**Hand-over after the visit to the harbour contractor**

They rebuild beaches and clear harbour mouths, and no diver or driver may be near the work. They want a remote-controlled, battery-electric bulldozer that drives off the beach and works on the seabed. They will take three a year, the first for a job already won. It can be a premium machine: a day lost at sea costs them more than a better part.

**Work**
- Depth to 7 m in salt water, sealed to IP68. The operator stays ashore and keeps control and a live picture throughout.
- Carry 4.5 t of wet sand under water without the current washing it away.
- Raise the cutting edge 1.0 m above the ground, cut 0.4 m below it, and roll the blade 6° each way.
- Push 150 kN ashore, and drive at 5 km/h there.
- Mean ground pressure at most 100 kPa, unladen in air.
- Both tracks must keep their grip when one front end stands 200 mm higher than the other.

**Power**
- 123 kW drive at 650 V, which their electricians are trained for.
- Four hours at two-thirds power between charges. Their posts are CCS Type 2.
- An emergency stop on the machine and another with the operator. Locked off for service, nothing outside the battery may be live.

**Transport and recovery**
- At most 35 t, 4.2 m wide and 7.5 m long as carried on their barge.
- If it dies on the bottom, a winch drags it out with 300 kN. Their shackle has a 70 mm pin and a 105 mm jaw.

**Upkeep**
- Sand gets into everything. Worn edges and track drive parts must be changed on a quay with a crane and hand tools.

Processes and suppliers are ours to choose.

---

## What the seabed and the barge ask

At 29 t the machine weighs 284 kN, so 150 kN of push needs a grip of 0.53. Each track must then pull 75 kN. Water at 7 m puts 58 kPa on the foot of a side door opening 1.24 m up. The worst blade load is the peak push on one corner, which nearly all goes into one arm.

## Four choices that set the layout

| Question | Chosen | Loses | Why |
|---|---|---|---|
| Keeping 4.5 t of sand | Hinged apron that shuts in front of the blade | Open blade | Its whole front is open to the current |
| Radio under water | Fixed mast | Buoy on a cable | The slack needed for 7 m can drift into the tracks |
| Power to the joints | One electric motor and pumps in a dry hull; oil goes out | Electric motors at the joints | 650 V cables and connectors would lie in the sea |
| Push arms | Outside the tracks, 1700 mm from the centre | Between hull and tracks | That gap is 795 − 660 = 135 mm; an arm is 200 mm wide |

The apron's shell is concentric with its pivot. It holds ½ × 0.948² × 0.908 × 3.6 ≈ 1.5 m³. The blade's hollow and a heap up to the apron's beam bring this to about 2.4 m³, or 4.5 t at 1.9 t/m³.

The mast's aerials stand above 8.1 m. The radio's plugs are lowest, at 7.345 m. Three stays meet the mast at 5.33 m, so the sealed floor under its foot carries little bending.

## Tracks that follow the ground

Rigid track frames would lift one front end off uneven ground. Each frame therefore swings 3.2° on a stub shaft, and an equalizer bar under the hull links both fronts. The idler is about 2470 mm ahead of the pivot, so it moves about 136 mm each way before the bar meets its stops. A loop on each frame slides on an upright bar on the hull and takes side load, estimated at 96 kN.

Shoes 610 mm wide on about 2.75 m of ground give 284 / (2 × 0.61 × 2.75) = 85 kPa.

Two nested springs hold the idler forward: (442 + 131) N/mm × 360 mm = 206 kN. Reversing at rated torque loads it with 2 × 40 / 0.468 = 171 kN, so it stays put.

## Torque and force at each axis

| Axis | Needed | Given |
|---|---|---|
| Sprocket | 75 kN × 0.468 m = 35 kN m | 40 rated, 60 peak |
| Lift | (4.5 + about 5.2 t) × 9.81 × 3.11 m = 296 kN m | 2 × 157 kN × 1.91 m = 599 kN m at the top, where the lever is shortest |
| Apron | (4.5 + 1.2 t) × 9.81 × 1.0 m = 56 kN m | 58 rated, shut, where the lever is shortest; the margin is thin, so the estimated 1.2 t and 1.0 m have to be worked out |

The travel ratio is 5.3 × 60/17 × 73/23 = 59. The planet carrier stands still and the ring turns the drum, so the sprocket runs on two taper roller bearings on a fixed spindle. A floating metal face seal keeps sand out.

The left arm, a brace and a diagonal strut make a rigid triangle with the blade. The right arm swings against it under the tilt cylinder. Ten degrees there roll the blade by 2494 × sin 10° / 3400, or 7.3°.

## Pieces for three machines a year

Three a year pay for no press tools. Nearly everything is cut plate, bar or tube, welded, with seats machined afterwards.

| Pieces | Material | Process and what it asks |
|---|---|---|
| Hull, blade, arms, apron | S355 | Cut, folded or rolled, welded; single curves only |
| Hatch and door frames | S355 | Faced and grooved after welding, so that weld distortion is cut away |
| Frame sides, guide bars, cutting edges, sprockets | Wear steel 450 HB | Cut flat; edges bevelled, sprocket seats milled |
| Spindles, rollers, trunnions, lift yokes | 42CrMo4 | Mostly turned; running faces hardened where they wear |
| Pinion, wheel, planets, sun | 16MnCr5 | Hobbed, case-hardened; run-out room beside the splines |
| Track shoes, 82 a machine | 42CrMo4 | Sand-cast with 2° of draft, drilled, hardened |
| Hood, nose and tail cowls | ASA | Vacuum-formed, with rounded edges and wide bolt holes for growth in the sun |
| Bushes | Phosphor bronze | Turned, with a groove for grease or oil |

## The dry hull

Side doors are 12 mm plate. Over the 900 by 1200 mm opening, without counting their rib, 58 kPa gives 0.42 × 0.058 × 900² / 12² = 137 MPa. Lids close metal to metal. A 10 mm gasket in a 7.5 mm groove is squeezed by a quarter, whatever the bolt torque.

Six bought packs give 450 kWh. With nine-tenths usable, and 94 kW drawn at two-thirds power, that is 4.3 h; five packs would give 3.6 h. Bought too are the motor, pumps, valves, cylinders, gear motors, bearings and chains.

The 650 V cables stay inside. Hoses cross the bow in bulkhead fittings and hang in free loops to the blade and cylinders.

## Building and servicing it

1. Weld and machine the hull, then fit ports and final drives. Travel motors enter through the belly.
2. Lower in the motor, pumps and battery rack; close and pressure-test.
3. Add equalizer, track frames, sprockets and chains, then arms, blade, apron and cylinders.
4. Raise the mast, then fit cowls and stays.

Edges, end bits and three-part sprockets unbolt without opening a drive. The hood overlaps the mast's foot, so it must come off before the mast.

## Check against the brief

| Target | Verdict |
|---|---|
| 7 m, IP68 | To be tested under pressure; six anodes guard against salt, their life still to be worked out |
| Control and picture at 7 m | To be tested for range and in waves; the radio's plugs clear calm water by 345 mm |
| 4.5 t carried | Lift met; holding it missed, since the shut lip stands 19 mm off the cutting edge and loose sand runs out through that slot, and at both ends through a gap of about 185 mm between the end bit's seat and the blade's post and one of 1800 − 1779 = 21 mm between the end bit and the apron's cheek. Before release a renewable rubber strip along the lip must close the slot, and the ends must be closed too (the model still lacks both the strip and the end closures). How the strip is clamped and set down as it wears, and how the ends seal against cheeks that swing, has to be worked out; volume and washout are then to be tested |
| Edge 1.0 m up, 0.4 m down | Reach met: 1.23 and 0.54 m; deep cuts are to be tested, since the blade's posts and the arms stand wider than the end bits; wider bits that clear the apron's cheeks have to be worked out first |
| Roll 6° | Met: 7.3°, but less at the very ends of the lift |
| Push 150 kN | Missed on sand: handbook grip of about 0.5 wet and 0.3 dry gives 142 and 85 kN. Wet sand asks for at least 1.6 t of ballast; for dry, the buyer must be asked which ground counts. The tracks pull 171 kN rated, less rolling resistance, which is to be tested |
| 5 km/h | Met: 32.5 rpm × 13.5 × 0.216 m = 5.7 km/h |
| 100 kPa | Met: 85 kPa |
| 200 mm between fronts | Met: about 270 mm at the idlers, 220 mm at the front rollers |
| 123 kW, 650 V, CCS Type 2 | Met: a 123 kW motor, 650 V packs and a CCS Type 2 inlet for 750 V and 200 A |
| Four hours | 4.3 h worked out; to be tested |
| Stops and lock-off | Two-channel stops and a lockable switch that opens the packs' contactors; to be tested. A contactor can weld shut, so before work on 650 V parts the packs' service plugs, behind the right door, must be pulled too; the two lowest sit below the door's sill, behind hoses, so the reach to them is to be tried |
| 35 t | Met by the 29 t estimate; to be weighed |
| 4.2 by 7.5 m | Met: 3.76 by 6.71 m |
| 300 kN recovery | Met by the eye: 43 MPa mean beside its hole, 184 MPa in its neck if the rope pulls straight up; its welds are to be tested. A dead machine's brakes stay locked, and their counterbalance valves hold the travel motors, so a hand-pumped release and a bypass round those valves must be added, or the drag with locked tracks worked out |
| Quayside upkeep | Met for edges, end bits, shoes and sprocket segments, which unbolt; opening the chain at its master pin is to be tested |
| Premium price | Not costed |

Weak spots still open:
- The sealed hull displaces about 8 m³, so at least 8 t of grip is lost under water; the buyer must be asked what push is needed there.
- Spur teeth see an estimated 1300 MPa at rated torque with shock, and are not ground; they must be, unless their life at peak torque is shown to suffice.
- Peak reversing loads the idler with 256 kN, above the spring preload, so it gives way; the controller must hold reverse to 45 kN m a sprocket. The springs may also settle by up to 20 mm at first.
- Past 5.5° at the tilt joint, the apron opens only to 60°; dumping there is to be tested.
- The gear motors have 480 mm and 72 kg each. Catalogue units may be longer and weigh 130 to 150 kg, so one that fits must be found before the hull is cut.
- The side doors come out past the lift cylinders with only millimetres to spare; how far to trim them for weld tolerance has to be settled.

design.py (build123d, millimetres) builds the pieces and their assembly, and ends with product, the parts list, where each made piece names the folder of its shop programs. Its other words: bodies: what moves as one, the first standing still; joins: how the copies of a body hold; joints: a tree, each at 0 in the pose drawn; stops: copies that meet at the end of a range; loops: pins that close a linkage; couples: gears, screws, belts and cables; rolls: how it runs on the floor; springs: their two ends; cables: drawn only; order: each copy with the way it comes from, and how far; show: about six seconds of the product at work; along: threaded on before the wire is fixed; digs: goes into the ground; yearly: how many are made in a year; spec: the ratings, loads, sizes and flows of such a product; drives: what moves each axis; tools: tool points with their payload; tolerances: datums, sizes and fits that matter, by piece. Part 1 of 7:

FILE: design.py
"""Battery-electric amphibious bulldozer. The blade is toward -y, the machine's left is +x, the origin lies on the floor under the sprockets."""

import functools
from math import acos, asin, atan2, cos, degrees, dist, hypot, pi, radians, sin, tan

from build123d import *


def polar(r, angle, centre=(0, 0)):
    return centre[0] + r * cos(radians(angle)), centre[1] + r * sin(radians(angle))


def circle_of(d, count, start=0, centre=(0, 0)):
    return [polar(d / 2, start + 360 * k / count, centre) for k in range(count)]


def corners_of(width, height, centre=(0, 0)):
    return [(centre[0] + u * width / 2, centre[1] + v * height / 2) for u in (-1, 1) for v in (-1, 1)]


# Screws, class 10.9 and set in thread-locking compound: ISO 4017 heads (across flats, height), coarse pitches, ISO 273 clearance holes
HEXAGON = {6: (10, 4), 8: (13, 5.3), 12: (18, 7.5), 16: (24, 10), 20: (30, 12.5), 24: (36, 15)}
THREAD_PITCH = {3: 0.5, 6: 1, 8: 1.25, 10: 1, 12: 1.75, 14: 1.5, 16: 2, 20: 2.5, 24: 3}
NIPPLE_D, ROLLER_PLUG_D, PORT_D, PORT_PITCH = 10, 14, 24, 1.5  # M10x1 for grease nipples, M14x1.5 for roller plugs, M24x1.5 for fittings, glands and oil plugs
CLEAR = {6: 6.6, 8: 9, 12: 13.5, 16: 17.5, 20: 22, 24: 26}
PRESS, HEAVY_PRESS, RUN, SLIP = 0.06, 0.09, 0.1, 0.04  # on the shaft's diameter
RING_FIT = 0.04  # a bearing's seat is so much under its outer ring (P7), and its journal over the inner one (n6)
BUSH_CLOSURE = 0.12  # a bush is bored so much over size: pressing closes it by 0.08
WELD_GAP = 0.4  # on the diameter of a cut hole that a boss is welded into
EDGE_BREAK = 0.4  # off the plates' cut edges before painting: by machine on the longest open edges and the slotted panels, by hand on the others
DOWEL_D, DOWEL_L = 20, 60  # ISO 8734
YELLOW, DARK = "#f7c21b paint", "#23272e paint"
X, Y, Z = Vector(1, 0, 0), Vector(0, 1, 0), Vector(0, 0, 1)

# Pinned joints: two lugs, a headed pin, and a washer bolted to its end
PIN_D, PIN_HEAD, PIN_WASHER_T = 60, 85, 10
FORK_GAP, LUG_T, LUG_REACH, LUG_BASE, LUG_R = 64, 30, 100, 220, 72
FORK_HALF, END_PLAY = FORK_GAP / 2 + LUG_T, 0.5
PIN_END, LOCK_SCREW_L = FORK_HALF + END_PLAY, 30
HORN_PIN_END = FORK_HALF + 2.5  # the apron's horns are spaced by their web, not in a jig, so the plates' rolling tolerance adds to the fork's width
LUG_OFFSETS = (-(FORK_GAP + LUG_T) / 2, (FORK_GAP + LUG_T) / 2)
LINK_BALL = (PIN_D, 105, 63, 40, 92)  # ISO 12240-1 GE60FW: bore, outside, inner width, outer width, sphere
TRUNNION_BALL = (80, 130, 75, 50, 115)  # ISO 12240-1 GE80FW

# Hull and track centre lines
HULL_X, HULL_T = 660, 25
HULL_IN = HULL_X - HULL_T
TRACK_X, SPROCKET_Z = 1100, 615
CHAIN_PITCH, CHAIN_LINKS, BUSHING_D = 216, 41, 70
SPROCKET_TEETH, SPROCKET_SEGMENTS, SPROCKET_T, SPROCKET_TIP = 27, 3, 70, 490
SPROCKET_R = CHAIN_PITCH / 2 / sin(2 * pi / SPROCKET_TEETH)  # a bushing lies in every second gap

# Final drive, with z outward from the machine's middle and x to the rear
SPUR_MODULE, PINION_TEETH, WHEEL_TEETH, SPUR_W, SPUR_SHIFT = 6, 17, 60, 140, 0.4  # the pinion's profile is shifted out, the wheel's in
PLANET_MODULE, SUN_TEETH, PLANET_TEETH, SUN_W, PLANET_W = 6, 23, 25, 100, 90
RING_TEETH = SUN_TEETH + 2 * PLANET_TEETH
BACKLASH, SPLINE_PLAY = 0.4, 0.2
MOTOR_SPLINE, SHAFT_SPLINE, SPINDLE_SPLINE = (2.5, 27), (2.5, 36), (2.5, 60)  # module, teeth
PINION_AT = (-SPUR_MODULE * (PINION_TEETH + WHEEL_TEETH) / 2, 0)
PLANET_SPOTS = circle_of(PLANET_MODULE * (SUN_TEETH + PLANET_TEETH), 4)
CASE_T, CASE_COVER_T, JOINTING = 175, 60, 0.5
CASE_END = HULL_X + CASE_T + JOINTING
CASE_OUTSIDE, CASE_INSIDE = (245, 118), (195, 68)  # radii round the wheel and the pinion
CASE_BOLTS = [*(polar(220, a) for a in range(-120, 121, 30)), *(polar(93, a, PINION_AT) for a in (130, 180, 230))]
CASE_DOWELS, CASE_PLUGS = [polar(220, s * a) for a in (15, 45, 105) for s in (1, -1)], [(0, -172), (0, 172)]
COVER_DOWEL_HOLE, JACKING_HOLES = DOWEL_D + RUN, [polar(220, s * 75) for s in (1, -1)]
MOTOR_PILOT, MOTOR_PILOT_L, MOTOR_BOLTS, MOTOR_FLANGE_T, MOTOR_PAD_T = 200, 10, circle_of(250, 4, 45), 20, 60  # ISO 3019-2 200 B4 flange
MOTOR_PAD, MOTOR_SEAT, MOTOR_PORTS, MOTOR_SPLINE_L = (PINION_AT[0] - 130, 130, -122, 122), HULL_IN - MOTOR_PAD_T, 110, 60
PAD_WELD_LAND = 16  # round each bearing seat, for the seal weld in the hull side's window
# Cylindrical roller bearings NJ 2215, NJ 1024 and SL18 5012: bore, outside, width, inner raceway
PINION_BEARING, WHEEL_BEARING, PLANET_BEARING = (75, 130, 31, 88.5), (120, 180, 28, 135), (60, 95, 46, 69)
PINION_SHOULDER, PINION_RECESS, WHEEL_RECESS, RECESS_DEPTH = 86, 118, 164, 5
SPINDLE_D, SPINDLE_BORE, SPINDLE_THREAD, SPINDLE_PITCH, SEAL_LAND = 240, 100, 160, 3, 200
SPINDLE_NUT, BUTTON_D, BUTTON_L = (210, 32), 20, 9  # the nut is a KMFE 32
HUB_BEARING = (160, 240, 51)  # ISO 355 32032 X
HUB_D, HUB_START, HUB_END, INNER_BEARING_AT = 290, 1010, 1290, 1040
HUB_SEAL, HUB_SEAL_RECESS, HUB_SEAL_GAP = (220, 260), 16, 4  # a floating metal face seal: bore, seat
SEAL_CARRIER_D, SEAL_CARRIER_AT, LABYRINTH_STEP, LABYRINTH_GAP = 296, 975, (276, 30), 2  # the hub's nose, round which the carrier's rim runs: diameter, length
DRUM_D, DRUM_WALL, DRUM_START, DRUM_END, RING_W, DRUM_COVER_T = 550, 40, 1195, 1415, 160, 25
DRUM_COVER_AT = DRUM_END + RING_W + 2 * JOINTING
DRUM_BOLTS, DRUM_DOWELS, SPROCKET_BOLTS, OIL_PLUGS = circle_of(510, 20), circle_of(510, 4, 9), circle_of(420, 18, 10), circle_of(300, 2, 90)
CARRIER_D, CARRIER_START, CARRIER_END, CARRIER_CHEEK_T, PLANET_WASHER_T, THRUST_RING_SEAT = 420, 1360, 1420, 35, 3, 170
PILLAR_D, PILLAR_SPOTS = 70, circle_of(344, 4, 45)
CARRIER_CHEEK_AT = CARRIER_END + 2 * (PLANET_WASHER_T + PLANET_BEARING[2]) + END_PLAY
WHEEL_AT, SUN_AT, SPINDLE_END = (HULL_IN + CASE_END - SPUR_W) / 2, CARRIER_END + 1, CARRIER_END - 2
SUN_SHAFT_START, SPINDLE_THREADED = HULL_IN - WHEEL_BEARING[2] + END_PLAY, (HUB_END + 5, HUB_END + SPINDLE_NUT[1] + 3)
HOB_RUN_OUT, HOB_OVERRUN, RELIEF_R = 28, 8, 6
# Splines: where the hob starts and ends, and where its relief starts
PINION_SPLINED = (MOTOR_SEAT - MOTOR_SPLINE_L, MOTOR_SEAT + HOB_OVERRUN, MOTOR_SEAT)
SHAFT_SPLINED = (SUN_SHAFT_START, CASE_END - HOB_RUN_OUT + HOB_OVERRUN, CASE_END - HOB_RUN_OUT)
SPINDLE_SPLINED = (SPINDLE_THREADED[1] + HOB_RUN_OUT - HOB_OVERRUN, SPINDLE_END, SPINDLE_THREADED[1])

# Tracks, with x from the track's centre line
SHOE_W, SHOE_T, GROUSER_H = 610, 18, 80
SHOE_SEAT, RAIL_H, RAIL_IN, RAIL_OUT = 55, 65, 45, 100  # from the line of the pins, and from the centre line
SHOE_BOLTS = corners_of(RAIL_IN + RAIL_OUT, 60)
SPOT_FACE_D, SPOT_FACE_Z = 40, 1.5 - SHOE_T  # DIN 974-2 for M20, cut through the cast skin
PIN_LINE = GROUSER_H + SHOE_SEAT
IDLER_TREAD_D, IDLER_FLANGE_D, IDLER_FLANGE_T, IDLER_HUB_D = 616, 660, 80, 160
IDLER_R = hypot(IDLER_TREAD_D / 2 + RAIL_H, CHAIN_PITCH / 2)
IDLER_Z = PIN_LINE + IDLER_R
ROLLER_D, ROLLER_HALF, CARRIER_ROLLER_D = 180, 114, 170
ROLLER_Z = PIN_LINE + RAIL_H + ROLLER_D / 2
ROLLERS_Y = (-560, -840, -1130, -1410, -1850, -2270, -2630)
CARRIER_CRESTS = ((-960, 1115), (-1870, 1100))  # the line of the pins over the carrier rollers
ROLLER_SEAT, IDLER_SEAT, BLOCK_IN, BLOCK_T, BLOCK_BOLTS = 50, 70, 120, 40, (-75, 75)
# Rollers and idlers run in oil behind floating metal face seals (bore, seat)
ROLLER_SEAL, IDLER_SEAL, SEAL_RECESS, OIL_WAY_END = (73, 92), (100, 120), 7, 10
BUSH_FACE, JOURNAL_HALF = ROLLER_HALF - SEAL_RECESS, BLOCK_IN + SEAL_RECESS
SEAL_W = JOURNAL_HALF - BUSH_FACE
# Bushes: bore, seat, flange, length, flange thickness
BUSH_LIP, OIL_GROOVE = 5, (4, 0.8)
ROLLER_BUSH, IDLER_BUSH, PIVOT_BUSH = (60, 66, 72, 70, SEAL_W - END_PLAY), (80, 88, 98, 85, SEAL_W - END_PLAY), (130, 150, 170, 100, BUSH_LIP)
SWING_BUSH, EQUALIZER_BUSH, YOKE_BUSH = (90, 110, 140, 47, BUSH_LIP), (90, 110, 140, 50, BUSH_LIP), (70, 80, 92, 24, BUSH_LIP)
THRUST_GAP, PIVOT_SHIM_T = BUSH_LIP + END_PLAY, 6

# Track frames
FRAME_HALF, FRAME_T, FRAME_TOP, FRAME_REAR, FRAME_FRONT = 150, 20, 720, -530, -3250
SILL, SILL_Z = 50, 345
# The idler's fork is boxed on each side by a cheek, between a prong of the roof and a rib on the sill
PRONG_X, PRONG_Y, PRONG_CHEEK_T, ROOF_THROAT, FLOOR_FRONT = (110, 200), (-3160, -2572), 15, -2705, -2660
PRONG_Z = (SILL_Z + SILL + FRAME_T, FRAME_TOP)
# A loop on each frame slides on an upright bar on the hull, and so holds the frame's front against side loads
GUIDE_AT, GUIDE_BAR, GUIDE_LUGS_Z, GUIDE_LOOP_T, GUIDE_BOLTS = (745, -2220), (50, 120), (465, 775), 40, (-88, 88)
GUIDE_SEAT, GUIDE_HEAD, GUIDE_NECK_R, LOOP_PLAY = GUIDE_LUGS_Z[1] + LUG_T / 2, 30, 3, (1.5, 10)
LUG_PLAY, GUIDE_HOLE = 1.25, 18.5  # the lugs take a bar that is rolled 2 thick; its ISO 273 coarse holes let it bear on them and not on the bolts
PIVOT, PIVOT_BOSS_D, PIVOT_CAP_BOLTS = (-620, 570), 200, circle_of(84, 4, 45)
EQUALIZER, EQUALIZER_T, EQUALIZER_SWING, FRAME_SWING = (-2500, 570), 50, 7, 3.2
EQUALIZER_END, SHACKLE_L, EQUALIZER_HUB, EQUALIZER_PIN_BOLTS = TRACK_X - FRAME_HALF - LUG_REACH, 170, (160, 120), circle_of(132, 4, 45)
SADDLE_IN = EQUALIZER_HUB[1] / 2 + THRUST_GAP + PIVOT_SHIM_T
PIVOT_TUBE, PIVOT_ROOT, PIVOT_LIP = (177.8, 30), 560, 20  # the tube's outside and wall, and where each shaft starts in it
PIVOT_FACE, PIVOT_END = TRACK_X - FRAME_HALF - THRUST_GAP, TRACK_X + FRAME_HALF + THRUST_GAP
GUARD_T, GUARD_TOP = 15, SILL_Z + 35
FRAME_COVER, FRAME_COVER_T, FRAME_COVER_BOLTS = (-500, -340, 405, 770), 12, corners_of(100, 300, (-420, 590))
SLIDE_H, RECOIL, CROSSHEAD_Y, CROSSHEAD_T = 140, 100, -2690, 50
SLIDE_BOLTS, GUIDE_T, GUIDE_PLAY, FRAME_PLAY = corners_of(2 * BLOCK_IN + BLOCK_T, 50), 8, 2, 4
SPRING_Z, SPRING_FITTED, SPRING_FREE, SPRING_GUIDE = 545, 1200, 1560, (80, 1050)
OUTER_SPRING, INNER_SPRING = (250, 50, 18), (140, 28, 34)  # outside, wire, active coils; wound to opposite hands
SPRING_SEAT_Y, SPRING_SEAT_T, RECOIL_ROD_D, ADJUSTER_BOLTS = -1360, 40, 56, corners_of(150, 150)
SPRING_PLATE_BOLTS = corners_of(190, 248, (0, 569))
TRUNNION, ARM_X = (-1770, 550), 1700

# Blade and apron, as (y, z) with the blade's back upright; they are carried RAISED about the trunnions
RAISED, LIFT_RANGE, TILT_RANGE, APRON_RANGE = 7, (-21, 12), (-10, 10), (0, 70)  # 10 degrees at the right arm's pin roll the blade by 7.3
BLADE_BACK, BLADE_HALF, BLADE_END_T, FACE_T, BACK_T = -4360, 1565, 60, 20, 15
BLADE_PIN_Y = BLADE_BACK + LUG_REACH
ARM_PIN, BRACE_PIN, LIFT_PIN = (BLADE_PIN_Y, 400), (BLADE_PIN_Y, 1020), (BLADE_PIN_Y, 830)
EDGE_TIP, EDGE_ANGLE, EDGE_T, EDGE_H, EDGE_W, END_BIT_W = (-4865, 200), 55, 25, 250, 600, 580
EDGE_BEVEL, EDGE_BOLT_Y, EDGE_BOLTS, END_BIT_BOLTS = (36, 21), 150, (-200, 0, 200), [(x, y) for x in (60, 180, 300, 485) for y in (120, 210)]
EDGES_X, END_BIT_X = [(k - 1.5) * EDGE_W for k in range(4)], 2 * EDGE_W
FACE_START, FACE_FLAT, FACE_R, FACE_SWEEP = 70, 300, 700, 73
BIT_SEAT, BIT_GUSSET_X = (BLADE_HALF + BLADE_END_T, END_BIT_X + END_BIT_W - 10), END_BIT_X + 545
POST = (BLADE_HALF + BLADE_END_T, 1835, BLADE_BACK - 140, BLADE_BACK)
POST_Z, POST_CAP_T, POST_CAP_BOLTS = (290, 1130), 15, [(x, BLADE_BACK - 70) for x in (-45, 45)]
STRUT_Z, STRUT_ARM_Y, STRUT_BLADE_X, STRUT_T = 462, -3700, 400, 60
MANIFOLD_Z, MANIFOLD_BOLTS = 1130, ((-140, 0), (140, 0))
APRON_PIVOT, HORN_PIN, APRON_R, APRON_T, APRON_HALF, CHEEK_T = (-4620, 1210), (-4755, 1635), 960, 12, 1800, 20
LIP_ANGLE, PAD_ANGLE, BEAM_ANGLE, BEAM = 13, 42, 65, 200  # forward from straight below the pivot
LIP_BAR, APRON_RIBS_X, APRON_RIB_T, APRON_RIB_ROOT = (150, 30), range(-1200, 1201, 600), 20, 810  # inside the shell
APRON_BOSS, APRON_BOSS_D, APRON_PIN_BOLTS = (POST[0] + THRUST_GAP + PIVOT_SHIM_T, 1860), 170, circle_of(132, 4, 45)
BLADE_END_TOP, APRON_SEAL_W, CHEEK_BEAD_T = ((-4470, 1390), (-4720, 1310)), 12, 8

# Push arms, with the trunnion as origin and -y along the arm
ARM_W, ARM_H, ARM_WALL, ARM_CAP_T = 200, 220, 25, 25
ARM_LENGTH = dist(TRUNNION, ARM_PIN)
ARM_SLOPE = degrees(asin((TRUNNION[1] - ARM_PIN[1]) / ARM_LENGTH))
ARM_TUBE = (-2310, -245)
APRON_FOOT, BRACE_FOOT = (-1490, 295), (-1635, 195)
ARM_HEAD = (ARM_TUBE[1] + ARM_CAP_T, 150, -135, 135)
ARM_HEAD_BOLTS = [(y, z) for y in (-180, -95, -10, 75) for z in (-115, 115)]
KEEPER_T, KEEPER_BOLTS = 10, corners_of(132, 120)
EYE_PAD, EYE_PAD_Z, EYE_PAD_T = (50, 20), 68, (FORK_GAP - LINK_BALL[3]) / 2 - END_PLAY
STEP_Y, STEP_Z = (-400, 140), 370
TOP_STRIP_Y, TOP_STRIP_T, TOP_STRIP_BOLTS = (-1065, -420), 12, corners_of(100, 590, (0, -742))

# Cylinders: bore, rod, barrel's outside, barrel's two ends from its pivot, rod's length from its eye
LIFT_CYLINDER = (120, 70, 140, -740, 640, 1540)
APRON_CYLINDER = (100, 50, 120, 110, 1010, 1010)
TILT_CYLINDER = (160, 70, 180, 110, 540, 670)
# Their eyes: the hub's width and radius, the rim's, and the neck's thickness. The lift's is slim, to lean in its fork as the blade rolls; the tilt's is heavy
LIFT_EYE, APRON_EYE, TILT_EYE = (40, 53, 28, 72, 24), (40, 56, 30, 69, 28), (48, 76, 44, 80, 48)
GUARD_SEAT, GUARD_HALF, GUARD_SHEET, GUARD_BOLTS, PORT_GUARD_BOLTS = -180, 100, 4, ((-54, 0), (54, 0)), ((35, -210), (35, -390))
LIFT_X, LIFT_PIVOT = 825, (-3270, 1970)
COLLAR_D, COLLAR_FLAT, YOKE_T, YOKE_ARM, YOKE_PIN_HEAD_T, YOKE_PIN_BOLTS = 180, 91, 150, 32, 12, circle_of(102, 2, 90)
YOKE_PIN_D, YOKE_IN, YOKE_BASE = YOKE_BUSH[0], COLLAR_FLAT + THRUST_GAP, LIFT_X - HULL_X - THRUST_GAP
YOKE_TIP, YOKE_THROAT, YOKE_THROAT_R, YOKE_CLAMPS = 65, 104, 38, ((-120, -93), (-120, 93))
YOKE_BOSS_L, YOKE_STRAP_T, YOKE_WASHER_T, YOKE_FILLET = 370, 25, 10, 8
YOKE_BOSS_X, YOKE_STEM_L = HULL_X - YOKE_WASHER_T, YOKE_WASHER_T + YOKE_BOSS_L + 2 * THRUST_GAP
BLADE_RIBS_X, BLADE_RIB_T = (0, *(s * x for x in (STRUT_BLADE_X, LIFT_X, END_BIT_X) for s in (1, -1))), 25

# Sealed hull
BELLY_Z, DECK_Z, WALL_T, BOW_Y, NOSE_Y, TAIL_Y = 440, 2260, 20, -3030, -3420, 950
BOW_STEP, FLOOR_Z, RIB_Y, RIB_X, RIB_T = (-2320, 745), BELLY_Z + 40, -1480, 505, 25
HOSE_WAY = (595, 1320, 380, 50)  # a slot in each rib: x, z, length, width
BAY = (-840, -150, 1740)  # the mast's bay: its walls' dry faces, and its floor
HATCHES = {"battery": (-500, 500, -2900, -960), "machinery": (-500, 500, -60, 780), "belly": (-450, 450, -420, -40), "tail": (-350, 350, 1260, 2040)}
TAIL_FACE, HINGE_AT, HINGES_Z, HINGE_R, MASTER_SWITCH_AT = 910, (470, 950), (1390, 1910), 24, (-528, 1650)  # the service hatch in the tail
# The frames, and the rims of the lids, are faced after welding and close metal to metal; each gasket is squeezed by a quarter in a milled groove
HATCH_RIM, HATCH_BOLT_LINE, HATCH_R, HATCH_FRAME_T, HATCH_T, FACING = 70, 48, 30, 22, 15, 3
GASKET_LAND, GASKET_W, GASKET_FREE, GROOVE_W, GROOVE_DEPTH = 10, 12, 10, 20, 7.5
DOOR, DOOR_OPENING, DOOR_R, DOOR_T = (-3015, -1510, 1140, 2305), (-2800, -1600, 1240, 2140), 100, 12
DOOR_X = HULL_X + HATCH_FRAME_T
NOSE_HALF, NOSE_Z, GRILLE = 532, (900, 1825), (-235, 235, 1055, 1795)
GRILLE_X, NOSE_SLOT = 265, (0, 985)
COOLER_Z, COOLER_GAP, FAN_X, FAN_PORTS = 1420, 100, 180, ((140, 1060), (-140, 1060))  # the air leaves through the gap behind the cooler, and on under the hood
COOLER_BOLTS = corners_of(800, 500, (0, COOLER_Z))
BULKHEAD_PORTS = [(x, 900) for x in range(-455, 456, 70)]
DEPTH_PORT, SENSOR_PORTS, RELIEF_PORT, INLET_AT = (560, 1020), ((-545, 1020), (-545, 950)), (-330, -700), (-450, 1950)
BURST_DISC_AT = (490, -520)
MAST_GLANDS = {"radio": (-330, -480), "stop": (-330, -560), "antenna": (-330, -400)}
GLAND_CABLES = {"radio": 10, "stop": 7, "antenna": 5, "strokes": 6}  # each gland has the insert for its cable
SUCTION_PORTS, RETURN_PORT, STOP_PORT, LIFT_HOSE_PORT = ((-980, 1580), (-980, 1485)), (-1380, 1800), (-1200, 2100), (-3180, 1720)
STUB_D, STUB_L, BAFFLE_Y, FILLER_AT, TANK_COMPENSATOR_AT, TANK_COMPENSATOR_FEET = 63.5, 40, -1220, (760, -1400), (950, -1110), 280
RETURN_STUB_D, RETURN_BORE, RETURN_THREAD, ELBOW_AT, ELBOW_R, FERRULE_L = 50, 36, (52, 2, 20), STUB_L + 12, 63, 80  # ISO 8434-1 42L, M52x2
CASE_PORTS, GEAR_OIL_PORT, BILGE_OUTLETS = ((-560, 1660), (-480, 1660)), (0, 785), ((330, -330), (330, -700))
TOW_EYE_T, TOW_WINGS_Z, TOW_GUSSETS_X = 100, (545, 665), (-220, 0, 220)
CHIN, CHIN_T, CHIN_BOLTS = ((-3000, BELLY_Z), (NOSE_Y, NOSE_Z[0])), 15, corners_of(2 * HULL_IN - 60, 400, (0, -300))
ANODE_BOLTS, FENDER_ANODES, FENDER_DRAIN = (-140, 140), ((990, -720), (990, -585)), (1180, -1100)

# Side housings, for the left side
FENDER_Z, EAVES_Z, HOUSING_X, SKIN_T = 1400, 2370, 1265, 6
HOUSING_PLAN = ((HULL_X, -1497), (1090, -1497), (HOUSING_X - 3, -1255))
TANK_TOP, TANK_REAR, LOCKER_REAR, UPPER_REAR = 1915, -880, -618, -270
REAR_HOUSING, END_WALL_T = (-162, TAIL_Y - 8), 8
REAR_SECTION = ((HULL_X, 1383), (1190, 1383), (1290, 1483), (1290, 1880), (HOUSING_X - 3, 1965), (HOUSING_X - 3, EAVES_Z))
LOCKER_DOOR, SERVICE_COVER, STOP_BUTTON = (-1215, -655, 1450, 2340), (-140, 190, 2005, 2345), (-930, 1970)
FLUSH_PORT, GRAB_RAIL_AT, RAIL_FOOT_T = (-55, 1530), (283, 1610), 8
COMPENSATORS, GAUGE_Z, GAUGE_PAD_T, GAUGE_BOLTS = ((1130, -720), (850, -720)), 1750, 15, circle_of(127, 2)
TANK_PLUGS = (((1030, HOUSING_PLAN[0][1] - SKIN_T / 2, 1550), -Y), ((HOUSING_X, -1170, 1550), X))  # a sampling port on each side of the baffle: place, way out
SCREEN_X, SCREEN_Y, SCREEN_TOP = HULL_X - HULL_T / 2, (-630, BAY[1] - WALL_T), 2800

# Hand rails: bar, bend radius, corners
DOOR_RAIL = (25, 38, (0, 0), (0, 65), (950, 65), (950, 0))
GRAB_RAIL = (25, 38, (0, 28), (0, 95), (680, 95), (680, 0))
FENDER_RAIL = (25, 75, (DOOR_X + 45, -1545), (1102, -1545), (1285, -1275), (1285, -560))
MAST_RAIL = (25, 50, (0, 0), (0, 150), (2850, 150), (2850, 0))

# Formed cowls
COWL_T = {"hood": 7, "tail": 6, "nose": 8}
COWL_RIM, COWL_HOLE, CLEAT_BOLT_Z = 2375, CLEAR[16], 50  # the wide holes let the skins grow in the sun
COWL_WASHER, VENT_WASHER = (13.5, 44, 4), (8.4, 24, 2)  # ISO 7094 and ISO 7093: bore, outside, thickness
CROWN, CROWN_R, HOOD_HALF, SHOULDER_X, SHOULDER_Y, HOOD_LEAN, HOOD_ROUND = (-1000, 2845), 6400, 615, (-960, 1160), (-1490, -645), 12, 190
HOOD_POST_X, HOOD_REAR_LEAN = 330, 4
TAIL_TOP, TAIL_SLOPE, TAIL_CHAMFER = (0, -170, 2800), 7, ((1262, 390, 2425), (0.66, 0, 0.75))
TAIL_FRONT, TAIL_SHOULDER, TAIL_BACK = -166, ((1020, -170, 2690), (0.22, 0.1, 0.97)), ((0, TAIL_Y - 5, 2435), (0, 0.75, 0.66))
TAIL_ROOF = (TAIL_TOP, (0, *polar(1, 90 - TAIL_SLOPE)))
NOSE_FACE, NOSE_SLOPE, NOSE_DRAFT, HOLE_SAW = (0, -3340, 2305), 18, 0.06, 90
VENT_BOLTS = corners_of(560, 120)
HOOD_AT, TAIL_AT, NOSE_AT = (0, -1800, COWL_RIM), (0, 400, COWL_RIM), (0, BOW_Y - 4, 2160)

# Mast
MAST_Y, MAST_D, MAST_WALL, MAST_FLANGE_D, MAST_FLANGE_T, MAST_PAD_T = -520, 220, 8, 450, 25, 30
MAST_BOLTS = circle_of(390, 12, 15)
MAST_FOOT = BAY[2] + MAST_PAD_T + MAST_FLANGE_T
COLLAR_Z, STAY_Z, HEAD_Z, HEAD_DRUM_H, HEAD_POST_H, HEAD_PLATE_T = 5070, 5330, 7685, 250, 145, 12
CONDUIT_D, CONDUIT_Z, CONDUIT_CLAMPS_Z = 60.3, (2080, 7050), (2160, 2560, 2900)
CONDUIT_AT = ((MAST_D + CONDUIT_D) / 2, 210)  # radius, bearing
STAY_FEET, STAY_LUG_R, STAY_D, STAY_LUG_T, STAY_EYE_T, STAY_EYE_L = ((930, -40, 2770), (-930, -40, 2770), (0, -1470, 2900)), 170, 36, 20, 24, 110
HEAD_POSTS, BEACON_AT, CAMERA_AT, AERIALS_AT = circle_of(300, 3, 30), (-70, -40), (85, -85), circle_of(390, 2, 5)
STAY_PITCH, STAY_THREAD, TURNBUCKLE_L, FRONT_LUG_ROOT = 4, 90, 270, 160
SATELLITE_AT, HEAD_HOLE_D, HEAD_HOLES = (50, 0), 40, (polar(145, 255), (-40, 105))

# Inside the hull
PACK, PACK_BOLTS, RACK_Y, RACK_T, TRAY_T, TIER, SHIM_T = (780, 1750, 220), (-700, 700), -1960, 12, 10, 460, 3
RACK_IN = PACK[0] / 2 + SHIM_T
PACK_SOCKETS, SOCKET_DEPTH = {"power": 300, "data": 200, "coolant": 110, "service plug": -200}, 30  # along each pack's right side, behind the door
LEDGE_Z, DAMPER_H, DAMPERS = 790, 50, [(450, y) for y in (-700, 0, 700)]
RACK_Z, DAMPER_HOLE, DAMPER_BOLTS = LEDGE_Z + DAMPER_H, 80, ((0, -62), (0, 62))
TOP_DAMPER, TOP_LEDGE_Z, RACK_STAY_BOLTS = (565, 905), 1950, (427, 468)  # four more mounts stay the rack's top against the hull's sides
BED_Z, BED_T, SHELF_Z, SHELF_T, SHELF_BOLTS = 915, 20, 1812, 15, corners_of(930, 720, (0, 360))
POWER_AT, MOTOR_FEET, BELL_L, PUMP_PILOT = (-140, -470, BED_Z + 200), corners_of(440, 280, (0, -210)), 210, 127  # SAE C four-bolt face
BELL_BORE, BELL_LIP, MOTOR_SHAFT_D, COUPLING, COUPLING_AT = 140, 12, 55, (135, 185, 75, 115), 10  # jaw coupling size 65: outside, length, hub's length and diameter
PUMP_SPLINE, PUMP_SHAFT_L = (17, 37.7, 33.3), 62  # SAE J744 C-C, 12/24 pitch: teeth, major and minor diameter
BELL_BOLTS, PUMP_BOLTS = circle_of(255, 4, 45), corners_of(114.5, 114.5)
PUMP_SECTIONS, PILOT_PUMP, VALVE_INLETS, PILOT_INLETS, VALVE_PORT_Z, FILTER_X = (135, 275), (358, 388), (130, 250), (20, 65), (140, 60), 110
BILGE_PUMPS = ((0, 240), (0, -1500))
# Cased units: place, size, and sockets across and along the lid
UNITS = {"Distribution unit": ((-215, 200, SHELF_Z), (380, 300, 180), (6, 2)), "Inverter": ((240, 200, SHELF_Z), (360, 300, 140), (6, 1)),
         "Converter": ((-310, 570, SHELF_Z), (200, 180, 90), (2, 1)), "Grade computer": ((-50, 570, SHELF_Z), (160, 140, 60), (2, 1)),
         "Valve block": ((0, 20, BED_Z), (600, 200, 220), (12, 2)), "Battery chiller": ((-220, 540, BED_Z), (440, 340, 350), (6, 1)),
         "Standby battery": ((400, 560, BED_Z), (180, 260, 220), (2, 1)), "Standby charger": ((-320, 715, SHELF_Z), (160, 90, 110), (4, 1)),
         "Safety relay": ((-80, 715, SHELF_Z), (160, 90, 80), (4, 1)), "Charge controller": ((-300, -2, SHELF_Z), (200, 90, 50), (5, 1)), "Gas sensor": ((330, -2, SHELF_Z), (100, 90, 40), (1, 1))}
BOARD, BOARD_AT, BOARD_HOLES, BOARD_STANDOFF = (280, 140, 1.6), (280, 560), [(x, y) for x in (-135, 0, 135) for y in (-64, 64)], 10
BOARD_COVER_BOLTS = corners_of(340, 110)
# Earth screws, on masked spots
EARTHS = {"rack": (-445, RACK_Y + 840), "ledge": (-560, RACK_Y + 760), "bed": (-600, -620), "shelf": (20, 400)}
# The board's plugs: place along it, and its front (-1) or rear (1) edge
BOARD_PLUGS = {"computer": (-115, -1), "contactors": (-88, -1), "inverter": (-60, -1), "supply": (-20, -1), "valves": (-88, 1), "safety": (-36, 1), "aft bilge": (-14, 1), "fore bilge": (14, 1),
               "mast": (40, 1), "strokes": (66, 1), "right speed": (86, 1), "left speed": (104, 1), "depth": (121, 1)}

# ---------------------------------------------------------------- sketches and features


def side(x=0):
    """The plane of a side view: y across, z up."""
    return Plane.YZ.offset(x)


def front(y=0):
    """The plane of a front view: x across, z up."""
    return Plane.XZ.offset(-y)


def top(z=0):
    return Plane.XY.offset(z)


def border_of(bounds, across, along):
    """Evenly spaced places round a rectangle."""
    u0, u1, v0, v1 = bounds
    return [(u0 + (u1 - u0) * i / across, v0 + (v1 - v0) * j / along) for i in range(across + 1) for j in range(along + 1) if i in (0, across) or j in (0, along)]


def grown(bounds, by):
    return bounds[0] - by, bounds[1] + by, bounds[2] - by, bounds[3] + by


def both_halves(*corners):
    return [*corners, *((-u, *rest) for u, *rest in reversed(corners))]


def outline(*corners):
    """A polygon; a third number rounds that corner."""
    with BuildSketch() as sketch:
        Polygon(*[corner[:2] for corner in corners], align=None)
        for u, v, *radius in corners:
            if radius and radius[0]:
                fillet(min(sketch.vertices(), key=lambda p: hypot(p.X - u, p.Y - v)), radius[0])
    return sketch.sketch


def panel(u0, u1, v0, v1, r=0):
    return outline((u0, v0, r), (u1, v0, r), (u1, v1, r), (u0, v1, r))


def discs(d, spots=((0, 0),)):
    with BuildSketch() as sketch:
        with Locations(*spots):
            Circle(d / 2)
    return sketch.sketch


def hexagon(flats):
    with BuildSketch() as sketch:
        RegularPolygon(flats / 2, 6, major_radius=False)
    return sketch.sketch


def slots(length, width, spots, angle=0):
    with BuildSketch() as sketch:
        with Locations(*spots):
            SlotOverall(length, width, rotation=angle)
    return sketch.sketch


def folded(t, r, *path):
    """The section of a plate t thick that is folded along a centre line, with the inside radius r."""
    ways = [atan2(b[1] - a[1], b[0] - a[0]) for a, b in zip(path, path[1:])]
    faces = {1: [], -1: []}
    for point, before, after in zip(path, ways[:1] + ways, ways + ways[-1:]):
        turn = (after - before + pi) % (2 * pi) - pi
        for hand, corners in faces.items():
            corners.append((*polar(hand * t / 2 / cos(turn / 2), degrees(before + turn / 2) + 90, point), 0 if abs(turn) < 1e-6 else r if hand * turn > 0 else r + t))
    return outline(*faces[-1], *reversed(faces[1]))


def toothed(module, teeth, backlash, addendum=1, dedendum=1.25, shift=0):
    """An involute wheel of 20 degrees with a tooth on +x; at the full depth it has the root fillet that a hob leaves."""
    pitch_r, pressure, corner = module * teeth / 2, radians(20), 0.2 * module
    base_r, tip_r, root_r = pitch_r * cos(pressure), pitch_r + (addendum + shift) * module, pitch_r - (dedendum - shift) * module
    half_tooth, sunk = (pi * module / 2 - backlash) / 2 + shift * module * tan(pressure), (dedendum - shift) * module - corner
    involute = lambda r: tan(acos(base_r / r)) - acos(base_r / r)

    def on_fillet(angle):
        roll = (half_tooth + sunk * tan(pressure) + corner / cos(pressure) + sunk / tan(angle)) / pitch_r
        u, v = -sunk / tan(angle) - corner * cos(angle), pitch_r - sunk - corner * sin(angle)
        return hypot(u, v), degrees(atan2(u, v) + roll)

    flank = [on_fillet(radians(angle)) for angle in (90, 55, 35, 25, 20)] if dedendum > 1 else [(root_r, 0)]
    foot_r = flank.pop()[0]
    radii = [foot_r + (tip_r - foot_r) * k / 4 for k in range(5)]
    flank += [(r, degrees(half_tooth / pitch_r + involute(pitch_r) - involute(r))) for r in radii]
    edges, step, foot, tip = [], 360 / teeth, flank[0][1], flank[-1][1]
    for mid in (k * step for k in range(teeth)):
        edges += [Edge.make_spline([Vector(polar(r, mid + hand * angle)) for r, angle in flank]) for hand in (-1, 1)]
        edges.append(Edge.make_three_point_arc(polar(tip_r, mid - tip), polar(tip_r, mid), polar(tip_r, mid + tip)))
        edges.append(Edge.make_three_point_arc(polar(root_r, mid + foot), polar(root_r, mid + step / 2), polar(root_r, mid + step - foot)))
    return Face(Wire.combine(edges)[0])


def splined_bore(module, teeth):
    return toothed(module, teeth, 0, 1.15, 0.6)


def pad(plane, sketch, start, end, mode=Mode.ADD):
    """Extrudes a sketch between two distances from a plane."""
    extrude(plane.offset(start) * sketch, end - start, dir=plane.z_dir, mode=mode)


def plate(plane, sketch, t, mode=Mode.ADD):
    pad(plane, sketch, -t / 2, t / 2, mode)


def cut(plane, sketch, start=-4000, end=4000):
    pad(plane, sketch, start, end, Mode.SUBTRACT)


def tapped(plane, d, spots, depth, way=-1):
    """Blind tapped holes in the face on a plane, drilled three pitches deeper."""
    cut(plane, discs(d, spots), 0, way * depth)
    cut(plane, discs(d - THREAD_PITCH[d], spots), 0, way * (depth + 3 * THREAD_PITCH[d]))


def turned(*profile):
    """Revolves corners (radius, z) about z."""
    revolve(Plane.XZ * outline(*profile), Axis.Z)


def sleeve(bore, outside, z0, z1, c=1):
    a, b = bore / 2, outside / 2
    turned((a + c, z0), (b - c, z0), (b, z0 + c), (b, z1 - c), (b - c, z1), (a + c, z1), (a, z1 - c), (a, z0 + c))


def tube(d, wall, z0, z1):
    pad(top(), discs(d), z0, z1)
    cut(top(), discs(d - 2 * wall), z0, z1)


def broad_faces(sheet):
    return sheet.faces().filter_by(GeomType.PLANE).sort_by(lambda face: face.outer_wire().length)[-2:]


def edges_broken(blank, faces=broad_faces):
    with BuildPart() as dressed:
        add(blank)
        chamfer([edge for face in faces(dressed.part) for edge in face.outer_wire().edges()], EDGE_BREAK)
    return dressed.part


def box_section(u0, u1, v0, v1, wall, r):
    return panel(u0, u1, v0, v1, r) - panel(*grown((u0, u1, v0, v1), -wall), r - wall)


def flanged_bush(bore, seat, flange, length, lip):
    """Pressed into a face on z = 0, its flange above; a groove leads oil or grease along it to the flange."""
    a, b = (bore + BUSH_CLOSURE) / 2, (seat + HEAVY_PRESS) / 2
    with BuildPart() as bush:
        turned((a + 1, -length), (b - 1, -length), (b, 2 - length), (b, 0), (flange / 2, 0), (flange / 2, lip), (a + 1, lip), (a, lip - 1), (a, 1 - length))
        cut(top(), panel(0, bore / 2 + OIL_GROOVE[1], -OIL_GROOVE[0] / 2, OIL_GROOVE[0] / 2))
    return bush.part


def lubricant_way(mouth, depth, outlet=True, d=NIPPLE_D, threaded=10):
    """A drilling under a nipple or plug, with a cross hole near its end."""
    cut(mouth, discs(d), -threaded, 0)
    cut(mouth, discs(d - THREAD_PITCH[d]), -depth, 0)
    if outlet:
        cut(Plane(mouth.offset(8 - depth).origin, z_dir=Y), discs(5), 0, 100)


def face_seal(flange):
    """Stretched over a bush's flange; its lip, bent back 1 mm by the face beside it, lets old grease out and no sand in."""
    with BuildPart() as seal:
        tube(flange + 16, 9.5, 0, THRUST_GAP + 1)
    return seal.part


def rail(d, r, *path):
    """A round bar bent along corners in the x-y plane."""
    with BuildPart() as bar:
        with BuildLine() as line:
            FilletPolyline(*path, radius=r)
        with BuildSketch(Plane(path[0], z_dir=Vector(path[1]) - Vector(path[0]))):
            Circle(d / 2)
        sweep(path=line.wire())
    return bar.part


# ---------------------------------------------------------------- standard parts and pins


def make_bolt(d, length):
    with BuildPart() as bolt:
        pad(top(), hexagon(HEXAGON[d][0]), 0, HEXAGON[d][1])
        pad(top(), discs(d), -length, 0)
    return bolt.part


def make_door_screw():
    with BuildPart() as screw:
        turned((0, -30), (6, -30), (6, -7.4), (13.4, 0), (0, 0))
        cut(top(), hexagon(8), -4, 0)
    return screw.part


def make_plough_bolt():
    with BuildPart() as bolt:
        turned((0, -70), (10, -70), (10, -9), (19, 0), (0, 0))
        cut(top(), hexagon(12), -7, 0)
    return bolt.part


def make_lock_screw():
    with BuildPart() as screw:
        pad(top(), discs(16), -LOCK_SCREW_L, 0)
        cut(top(), hexagon(8), -10, 0)
    return screw.part


def make_dowel():
    r, half = DOWEL_D / 2 + 0.01, DOWEL_L / 2
    with BuildPart() as dowel:
        turned((0, -half), (r - 1, -half), (r, 3 - half), (r, half - 3), (r - 1, half), (0, half))
    return dowel.part


def make_edge_nut():
    with BuildPart() as nut:
        pad(top(), hexagon(30), 0, 18)
        cut(top(), discs(20))
    return nut.part


def make_grease_nipple():
    with BuildPart() as nipple:
        turned((0, -5.5), (NIPPLE_D / 2, -5.5), (NIPPLE_D / 2, 3), (2.4, 5), (2.4, 7), (3.25, 8), (2.2, 10.5), (0, 10.5))
        pad(top(), hexagon(11), 0, 3)
    return nipple.part


def make_roller_plug():
    with BuildPart() as plug:
        turned((0, -12), (ROLLER_PLUG_D / 2, -12), (ROLLER_PLUG_D / 2, 0), (9.5, 0), (9.5, 3), (0, 3))
        cut(top(), hexagon(6), -4, 3)
    return plug.part


def make_pivot_shim():
    """Picked from 2 to 10 mm to suit the weldments; the seal's lip runs on it."""
    return plain_washer(SWING_BUSH[0] + 0.5, APRON_BOSS_D, PIVOT_SHIM_T)


def make_fork_shim():
    """Picked from 1 to 3 mm to suit the fork."""
    return plain_washer(PIN_D + 0.5, 120, (FORK_GAP - STRUT_T) / 2)


def make_lug():
    """Stands on y = -LUG_REACH, its bore on x."""
    with BuildPart() as lug:
        plate(side(), outline((-LUG_REACH, -LUG_BASE / 2), (LUG_R, -60, 68), (LUG_R, 60, 68), (-LUG_REACH, LUG_BASE / 2)), LUG_T)
        cut(side(), discs(PIN_D))
    return lug.part


def headed_pin(end):
    r, head = (PIN_D - RUN) / 2, PIN_HEAD / 2
    with BuildPart() as pin:
        turned((0, -end), (r - 2, -end), (r, 4 - end), (r, FORK_HALF), (head, FORK_HALF), (head, FORK_HALF + 10), (head - 2, FORK_HALF + 12), (0, FORK_HALF + 12))
        tapped(top(-end), 16, [(0, 0)], 35, 1)
    return pin.part


def make_link_pin():
    return headed_pin(PIN_END)


def make_horn_pin():
    return headed_pin(HORN_PIN_END)


def make_end_washer():
    with BuildPart() as washer:
        pad(top(), discs(PIN_HEAD), 0, PIN_WASHER_T)
        cut(top(), discs(CLEAR[16]))
    return washer.part


def make_large_end_washer():
    with BuildPart() as washer:
        pad(top(), discs(100), 0, 15)
        cut(top(), discs(CLEAR[20]))
    return washer.part


def ball_ring(bore, outside, width, race_width, sphere):
    with BuildPart() as ring:
        Sphere(sphere / 2)
        Cylinder(sphere, width, mode=Mode.INTERSECT)
        cut(top(), discs(bore))
    return ring.part


def race_ring(bore, outside, width, race_width, sphere):
    with BuildPart() as ring:
        Cylinder(outside / 2, race_width)
        Sphere(sphere / 2 + RUN, mode=Mode.SUBTRACT)
    return ring.part


def make_link_ball():
    return ball_ring(*LINK_BALL)


def make_link_race():
    return race_ring(*LINK_BALL)


def make_trunnion_ball():
    return ball_ring(*TRUNNION_BALL)


def make_trunnion_race():
    return race_ring(*TRUNNION_BALL)


# ---------------------------------------------------------------- final drives


def pear(large, small):
    """The outline round the spur wheel and its pinion."""
    angle = 90 + degrees(asin((large - small) / -PINION_AT[0]))
    with BuildSketch() as sketch:
        with BuildLine():
            wheel = CenterArc((0, 0), large, -angle, 2 * angle)
            pinion = CenterArc(PINION_AT, small, angle, 360 - 2 * angle)
            Line(wheel @ 1, pinion @ 0)
            Line(pinion @ 1, wheel @ 0)
        make_face()
    return sketch.sketch


def case_ring(t):
    pad(top(), pear(*CASE_OUTSIDE), 0, t)
    cut(top(), pear(*CASE_INSIDE))


def dowel_holes(plane, spots):
    cut(plane, discs(DOWEL_D, spots), -DOWEL_L / 2 - 3, 0)


def make_gear_case():
    """Welded to the hull; only then is it faced, tapped and reamed for the dowels."""
    with BuildPart() as case:
        case_ring(CASE_T)
        tapped(top(CASE_T), 24, CASE_BOLTS, 40)
        dowel_holes(top(CASE_T), CASE_DOWELS)
    return case.part


def make_case_gasket():
    with BuildPart() as gasket:
        case_ring(JOINTING)
        cut(top(), discs(CLEAR[24], CASE_BOLTS))
        cut(top(), discs(DOWEL_D + 1, CASE_DOWELS))
    return gasket.part


def spur_seats(face, way):
    """The seats of the pinion's and the wheel's bearings, each with a recess behind its shoulder."""
    for spot, (_, outside, wide, _), recess in ((PINION_AT, PINION_BEARING, PINION_RECESS), ((0, 0), WHEEL_BEARING, WHEEL_RECESS)):
        cut(top(face), discs(outside - RING_FIT, [spot]), 0, way * wide)
        cut(top(face), discs(recess, [spot]), 0, way * (wide + RECESS_DEPTH))

def make_motor_pad():
    """Seal-welded from outside, round the two windows in the hull's side, which closes its tapped holes. It stands clear of the belly's seam.
    Its seats are then bored true to the gear case's face and dowel holes."""
    with BuildPart() as seat:
        pad(top(), panel(*MOTOR_PAD, 40), MOTOR_SEAT, HULL_IN)
        spur_seats(HULL_IN, -1)
        motor = Plane((*PINION_AT, MOTOR_SEAT))
        cut(motor, discs(PINION_RECESS))
        cut(motor, discs(MOTOR_PILOT), 0, MOTOR_PILOT_L + 2)
        cut(motor, discs(20, MOTOR_BOLTS))
        cut(top(HULL_IN - WHEEL_BEARING[2] - RECESS_DEPTH), discs(BUTTON_D), -BUTTON_L - 3, 0)
    return seat.part


def make_case_cover():
    """It slips onto the dowels, and two jacking screws draw it off; short bolts keep sand out of their threads."""
    with BuildPart() as cover:
        pad(top(CASE_END), pear(*CASE_OUTSIDE), 0, CASE_COVER_T)
        spur_seats(CASE_END, 1)
        cut(top(), discs(WHEEL_RECESS))
        cut(top(), discs(CLEAR[24], CASE_BOLTS))
        cut(top(), discs(COVER_DOWEL_HOLE, CASE_DOWELS))
        cut(top(), discs(16, JACKING_HOLES))
        cut(top(), discs(PORT_D, CASE_PLUGS))
    return cover.part


def tip_radius(module, teeth, shift=0):
    return module * (teeth / 2 + 1 + shift)


def relief_radius(module, teeth):
    return module * (teeth - 3) / 2


def hobbed(module, teeth, backlash, z0, z1, shift=0):
    cut(top(), discs(2 * tip_radius(module, teeth, shift) + 2) - toothed(module, teeth, backlash, 1.05, shift=shift), z0, z1)


def splined(spline, z0, z1, relief):
    """A spline, and the round-cornered relief that its hob runs out in."""
    r = relief_radius(*spline)
    revolve(Plane.XZ * panel(r, r + 40, relief, relief + HOB_RUN_OUT, RELIEF_R), Axis.Z, mode=Mode.SUBTRACT)
    hobbed(*spline, SPLINE_PLAY, z0, z1)


def spindle_blank():
    r, spigot, land, journal = SPINDLE_D / 2, (WHEEL_RECESS - RUN) / 2, (SEAL_LAND + PRESS) / 2, (HUB_BEARING[0] - SLIP) / 2
    tip, thread, bore, (low, high) = tip_radius(*SPINDLE_SPLINE), SPINDLE_THREAD / 2, SPINDLE_BORE / 2, SPINDLE_THREADED
    start, shoulder = CASE_END + WHEEL_BEARING[2] + RECESS_DEPTH, CASE_END + CASE_COVER_T
    with BuildPart() as blank:
        turned((bore + 2, start), (spigot - 2, start), (spigot, start + 2), (spigot, shoulder), (r, shoulder), (r, SEAL_CARRIER_AT), (land, SEAL_CARRIER_AT),
               (land, INNER_BEARING_AT - 2), (land - 1, INNER_BEARING_AT), (journal, INNER_BEARING_AT), (journal, low - 10), (journal - 1, low - 8), (tip, low - 8), (tip, low), (thread, low),
               (thread, high - 3), (tip, high), (tip, SPINDLE_END), (bore + 2, SPINDLE_END), (bore, SPINDLE_END - 2), (bore, start + 2))
    return blank.part


def make_spindle():
    """It stands still, so both cones slide on it: the nut sets them, and the hub comes off with its bearings and seal.
    The compensator's oil reaches the drum and the hub seal through the open bearings and the 2.5 mm gap round the sun shaft."""
    with BuildPart() as spindle:
        add(spindle_blank())
        splined(SPINDLE_SPLINE, *SPINDLE_SPLINED)
    return spindle.part


def sun_shaft_blank():
    r, sun, end = tip_radius(*SHAFT_SPLINE), tip_radius(PLANET_MODULE, SUN_TEETH), DRUM_COVER_AT - RECESS_DEPTH - END_PLAY
    with BuildPart() as blank:
        turned((0, SUN_SHAFT_START), (r - 2, SUN_SHAFT_START), (r, SUN_SHAFT_START + 2), (r, SUN_AT, RELIEF_R), (sun, SUN_AT), (sun, SUN_AT + SUN_W), (30, SUN_AT + SUN_W, RELIEF_R),
               (30, end - 2), (28, end), (0, end))
    return blank.part


def make_sun_shaft():
    """The sun is cut on it. It floats between the planets and the wheel's hub, and carries torque only: 170 MPa in the relief at 19 kN m."""
    with BuildPart() as shaft:
        add(sun_shaft_blank())
        splined(SHAFT_SPLINE, *SHAFT_SPLINED)
        hobbed(PLANET_MODULE, SUN_TEETH, BACKLASH, SUN_AT, SUN_AT + SUN_W)
    return shaft.part


def pinion_blank():
    spline, journal, shoulder, tip = tip_radius(*MOTOR_SPLINE), (PINION_BEARING[0] + RING_FIT) / 2, PINION_SHOULDER / 2, tip_radius(SPUR_MODULE, PINION_TEETH, SPUR_SHIFT)
    start, neck, end = PINION_SPLINED[0], PINION_SPLINED[2] + HOB_RUN_OUT, CASE_END + PINION_BEARING[2]
    with BuildPart() as blank:
        turned((0, start), (spline - 2, start), (spline, start + 2), (spline, neck), (journal, neck + 3), (journal, HULL_IN), (shoulder, HULL_IN), (shoulder, WHEEL_AT), (tip, WHEEL_AT),
               (tip, WHEEL_AT + SPUR_W), (shoulder, WHEEL_AT + SPUR_W), (shoulder, CASE_END), (journal, CASE_END), (journal, end - 2), (journal - 1, end), (0, end))
    return blank.part


def make_pinion():
    """Cut on its shaft, between two roller bearings that share the 112 kN of its teeth; the motor gives it torque only. Its flanks see 1300 MPa at rated torque, with shock."""
    with BuildPart() as pinion:
        add(pinion_blank())
        splined(MOTOR_SPLINE, *PINION_SPLINED)
        hobbed(SPUR_MODULE, PINION_TEETH, BACKLASH, WHEEL_AT, WHEEL_AT + SPUR_W, SPUR_SHIFT)
    return pinion.part


def make_spur_wheel():
    with BuildPart() as gear:
        pad(top(), toothed(SPUR_MODULE, WHEEL_TEETH, BACKLASH, shift=-SPUR_SHIFT), 0, SPUR_W)
        cut(top(), splined_bore(*SPINDLE_SPLINE), 0, SPUR_W)
    return gear.part


def wheel_hub_blank():
    bore, journal, tip = SHAFT_SPLINE[0] * (SHAFT_SPLINE[1] - 1.3) / 2, (WHEEL_BEARING[0] + RING_FIT) / 2, tip_radius(*SPINDLE_SPLINE)
    start, end, free = HULL_IN - WHEEL_BEARING[2], CASE_END + WHEEL_BEARING[2], tip_radius(*SHAFT_SPLINE) + 1.5
    with BuildPart() as blank:
        turned((bore + 2, start), (journal - 1, start), (journal, start + 2), (journal, WHEEL_AT), (tip, WHEEL_AT), (tip, WHEEL_AT + SPUR_W), (journal, WHEEL_AT + SPUR_W),
               (journal, end - 2), (journal - 1, end), (free + 1, end), (free, end - 1), (free, WHEEL_AT + SPUR_W + 6), (bore, WHEEL_AT + SPUR_W), (bore, start + 2))
    return blank.part


def make_wheel_hub():
    with BuildPart() as hub:
        add(wheel_hub_blank())
        hobbed(*SPINDLE_SPLINE, SPLINE_PLAY, WHEEL_AT, WHEEL_AT + SPUR_W)
        cut(top(), splined_bore(*SHAFT_SPLINE), MOTOR_SEAT, HUB_START)
    return hub.part


def make_wheel_spacer():
    """From a bearing's inner ring on z = 0 to the wheel."""
    a, long = WHEEL_BEARING[0] / 2 + 0.25, WHEEL_AT - HULL_IN
    with BuildPart() as spacer:
        turned((a + 1, 0), (70, 0), (85, long - 10), (85, long), (a + 1, long), (a, long - 1), (a, 1))
    return spacer.part


def inner_ring(bore, outside, wide, raceway):
    """Its rib is on z = 0."""
    r = raceway / 2
    with BuildPart() as ring:
        turned((bore / 2, 0), (r + 3, 0), (r + 3, 4), (r, 4), (r, wide - 3), (r - 1, wide), (bore / 2, wide))
    return ring.part


def outer_ring(bore, outside, wide, raceway):
    """With its rollers."""
    r, rib = (raceway + RUN) / 2, (2 * outside + raceway) / 6
    with BuildPart() as ring:
        turned((rib, 0), (outside / 2, 0), (outside / 2, wide), (rib, wide), (rib, wide - 4), (r, wide - 4), (r, 4 + END_PLAY / 2), (rib, 4 + END_PLAY / 2))
    return ring.part


def make_pinion_inner_ring():
    return inner_ring(*PINION_BEARING)


def make_pinion_outer_ring():
    return outer_ring(*PINION_BEARING)


def make_wheel_inner_ring():
    return inner_ring(*WHEEL_BEARING)


def make_wheel_outer_ring():
    return outer_ring(*WHEEL_BEARING)


def make_planet_inner_ring():
    return inner_ring(*PLANET_BEARING)


def make_planet_outer_ring():
    return outer_ring(*PLANET_BEARING)


def make_planet_gear():
    with BuildPart() as gear:
        pad(top(), toothed(PLANET_MODULE, PLANET_TEETH, BACKLASH), 0, PLANET_W)
        cut(top(), discs(PLANET_BEARING[1] - RING_FIT))
    return gear.part


def make_ring_gear():
    """Once hardened it is centred on the drum and bolted down, and the dowel holes are reamed through both; the two stay a pair."""
    with BuildPart() as ring:
        pad(top(), discs(DRUM_D), 0, RING_W)
        cut(top(), toothed(PLANET_MODULE, RING_TEETH, -BACKLASH, 1.25, 0.8), 0, RING_W)
        cut(top(), discs(CLEAR[16], DRUM_BOLTS))
        cut(top(), discs(DOWEL_D, DRUM_DOWELS))
    return ring.part


def make_planet_carrier():
    """With its pillars and cheek it is welded into a cage, which is then bored in line for the posts."""
    with BuildPart() as carrier:
        pad(top(), discs(CARRIER_D), CARRIER_START, CARRIER_END)
        cut(top(), splined_bore(*SPINDLE_SPLINE), CARRIER_START, CARRIER_END)
        cut(top(), discs(PLANET_BEARING[0], PLANET_SPOTS))
    return carrier.part


def make_carrier_pillar():
    with BuildPart() as pillar:
        pad(top(), discs(PILLAR_D), CARRIER_END, CARRIER_CHEEK_AT)
    return pillar.part


def make_carrier_cheek():
    return round_plate(CARRIER_D, CARRIER_CHEEK_T, (THRUST_RING_SEAT, [(0, 0)]), (PLANET_BEARING[0], PLANET_SPOTS))


def make_thrust_ring():
    """Keeps the carrier on its spline, against the drum's cover; it is faced to suit."""
    a, b, high = tip_radius(PLANET_MODULE, SUN_TEETH) + 2, (THRUST_RING_SEAT + HEAVY_PRESS) / 2, DRUM_COVER_AT - END_PLAY - CARRIER_CHEEK_AT - CARRIER_CHEEK_T
    with BuildPart() as ring:
        turned((a + 1, -25), (b - 1, -25), (b, -23), (b, 0), (95, 0), (95, high), (a + 1, high), (a, high - 1), (a, -24))
    return ring.part


def make_planet_post():
    """Lies in both cheeks; a bolt and washer behind the carrier draw its head down."""
    r, foot, head = (PLANET_BEARING[0] - SLIP) / 2, CARRIER_START + END_PLAY, CARRIER_CHEEK_AT + CARRIER_CHEEK_T
    with BuildPart() as post:
        turned((0, foot), (r - 1, foot), (r, foot + 3), (r, head), (38, head), (38, head + 8), (36, head + 10), (0, head + 10))
        tapped(top(foot), 16, [(0, 0)], 35, 1)
    return post.part


def make_planet_washer():
    return plain_washer(PLANET_BEARING[0] + 0.5, 76, PLANET_WASHER_T)


def make_carrier_spacer():
    start, wide, narrow = HUB_END + SPINDLE_NUT[1], SPINDLE_THREAD / 2 + 1, tip_radius(*SPINDLE_SPLINE) + 0.25
    with BuildPart() as spacer:
        turned((wide, start), (95, start), (95, CARRIER_START), (narrow + 1, CARRIER_START), (narrow, CARRIER_START - 1), (narrow, start + 8), (wide, start + 4))
    return spacer.part


def make_spindle_nut():
    d, high = SPINDLE_NUT
    with BuildPart() as nut:
        pad(top(), discs(d), 0, high)
        cut(top(), discs(SPINDLE_THREAD))
        with PolarLocations(d / 2, 4, 45):
            Box(14, 16, 3 * high, mode=Mode.SUBTRACT)
    return nut.part


def make_hub():
    r, seat, wide = (HUB_D - RUN) / 2, (HUB_BEARING[1] - PRESS) / 2, HUB_BEARING[2]
    mouth, floor, step, stepped = HUB_SEAL[1] / 2, HUB_START + HUB_SEAL_RECESS, LABYRINTH_STEP[0] / 2, HUB_START + LABYRINTH_STEP[1]
    with BuildPart() as hub:
        turned((mouth + 1, HUB_START), (step - 1, HUB_START), (step, HUB_START + 1), (step, stepped), (r - 1, stepped), (r, stepped + 1), (r, HUB_END - 2), (r - 2, HUB_END),
               (seat + 1, HUB_END), (seat, HUB_END - 2), (seat, HUB_END - wide), (seat - 8, HUB_END - wide), (seat - 8, INNER_BEARING_AT + wide), (seat, INNER_BEARING_AT + wide),
               (seat, floor + 2), (seat + 1, floor), (mouth, floor), (mouth, HUB_START + 1))
    return hub.part
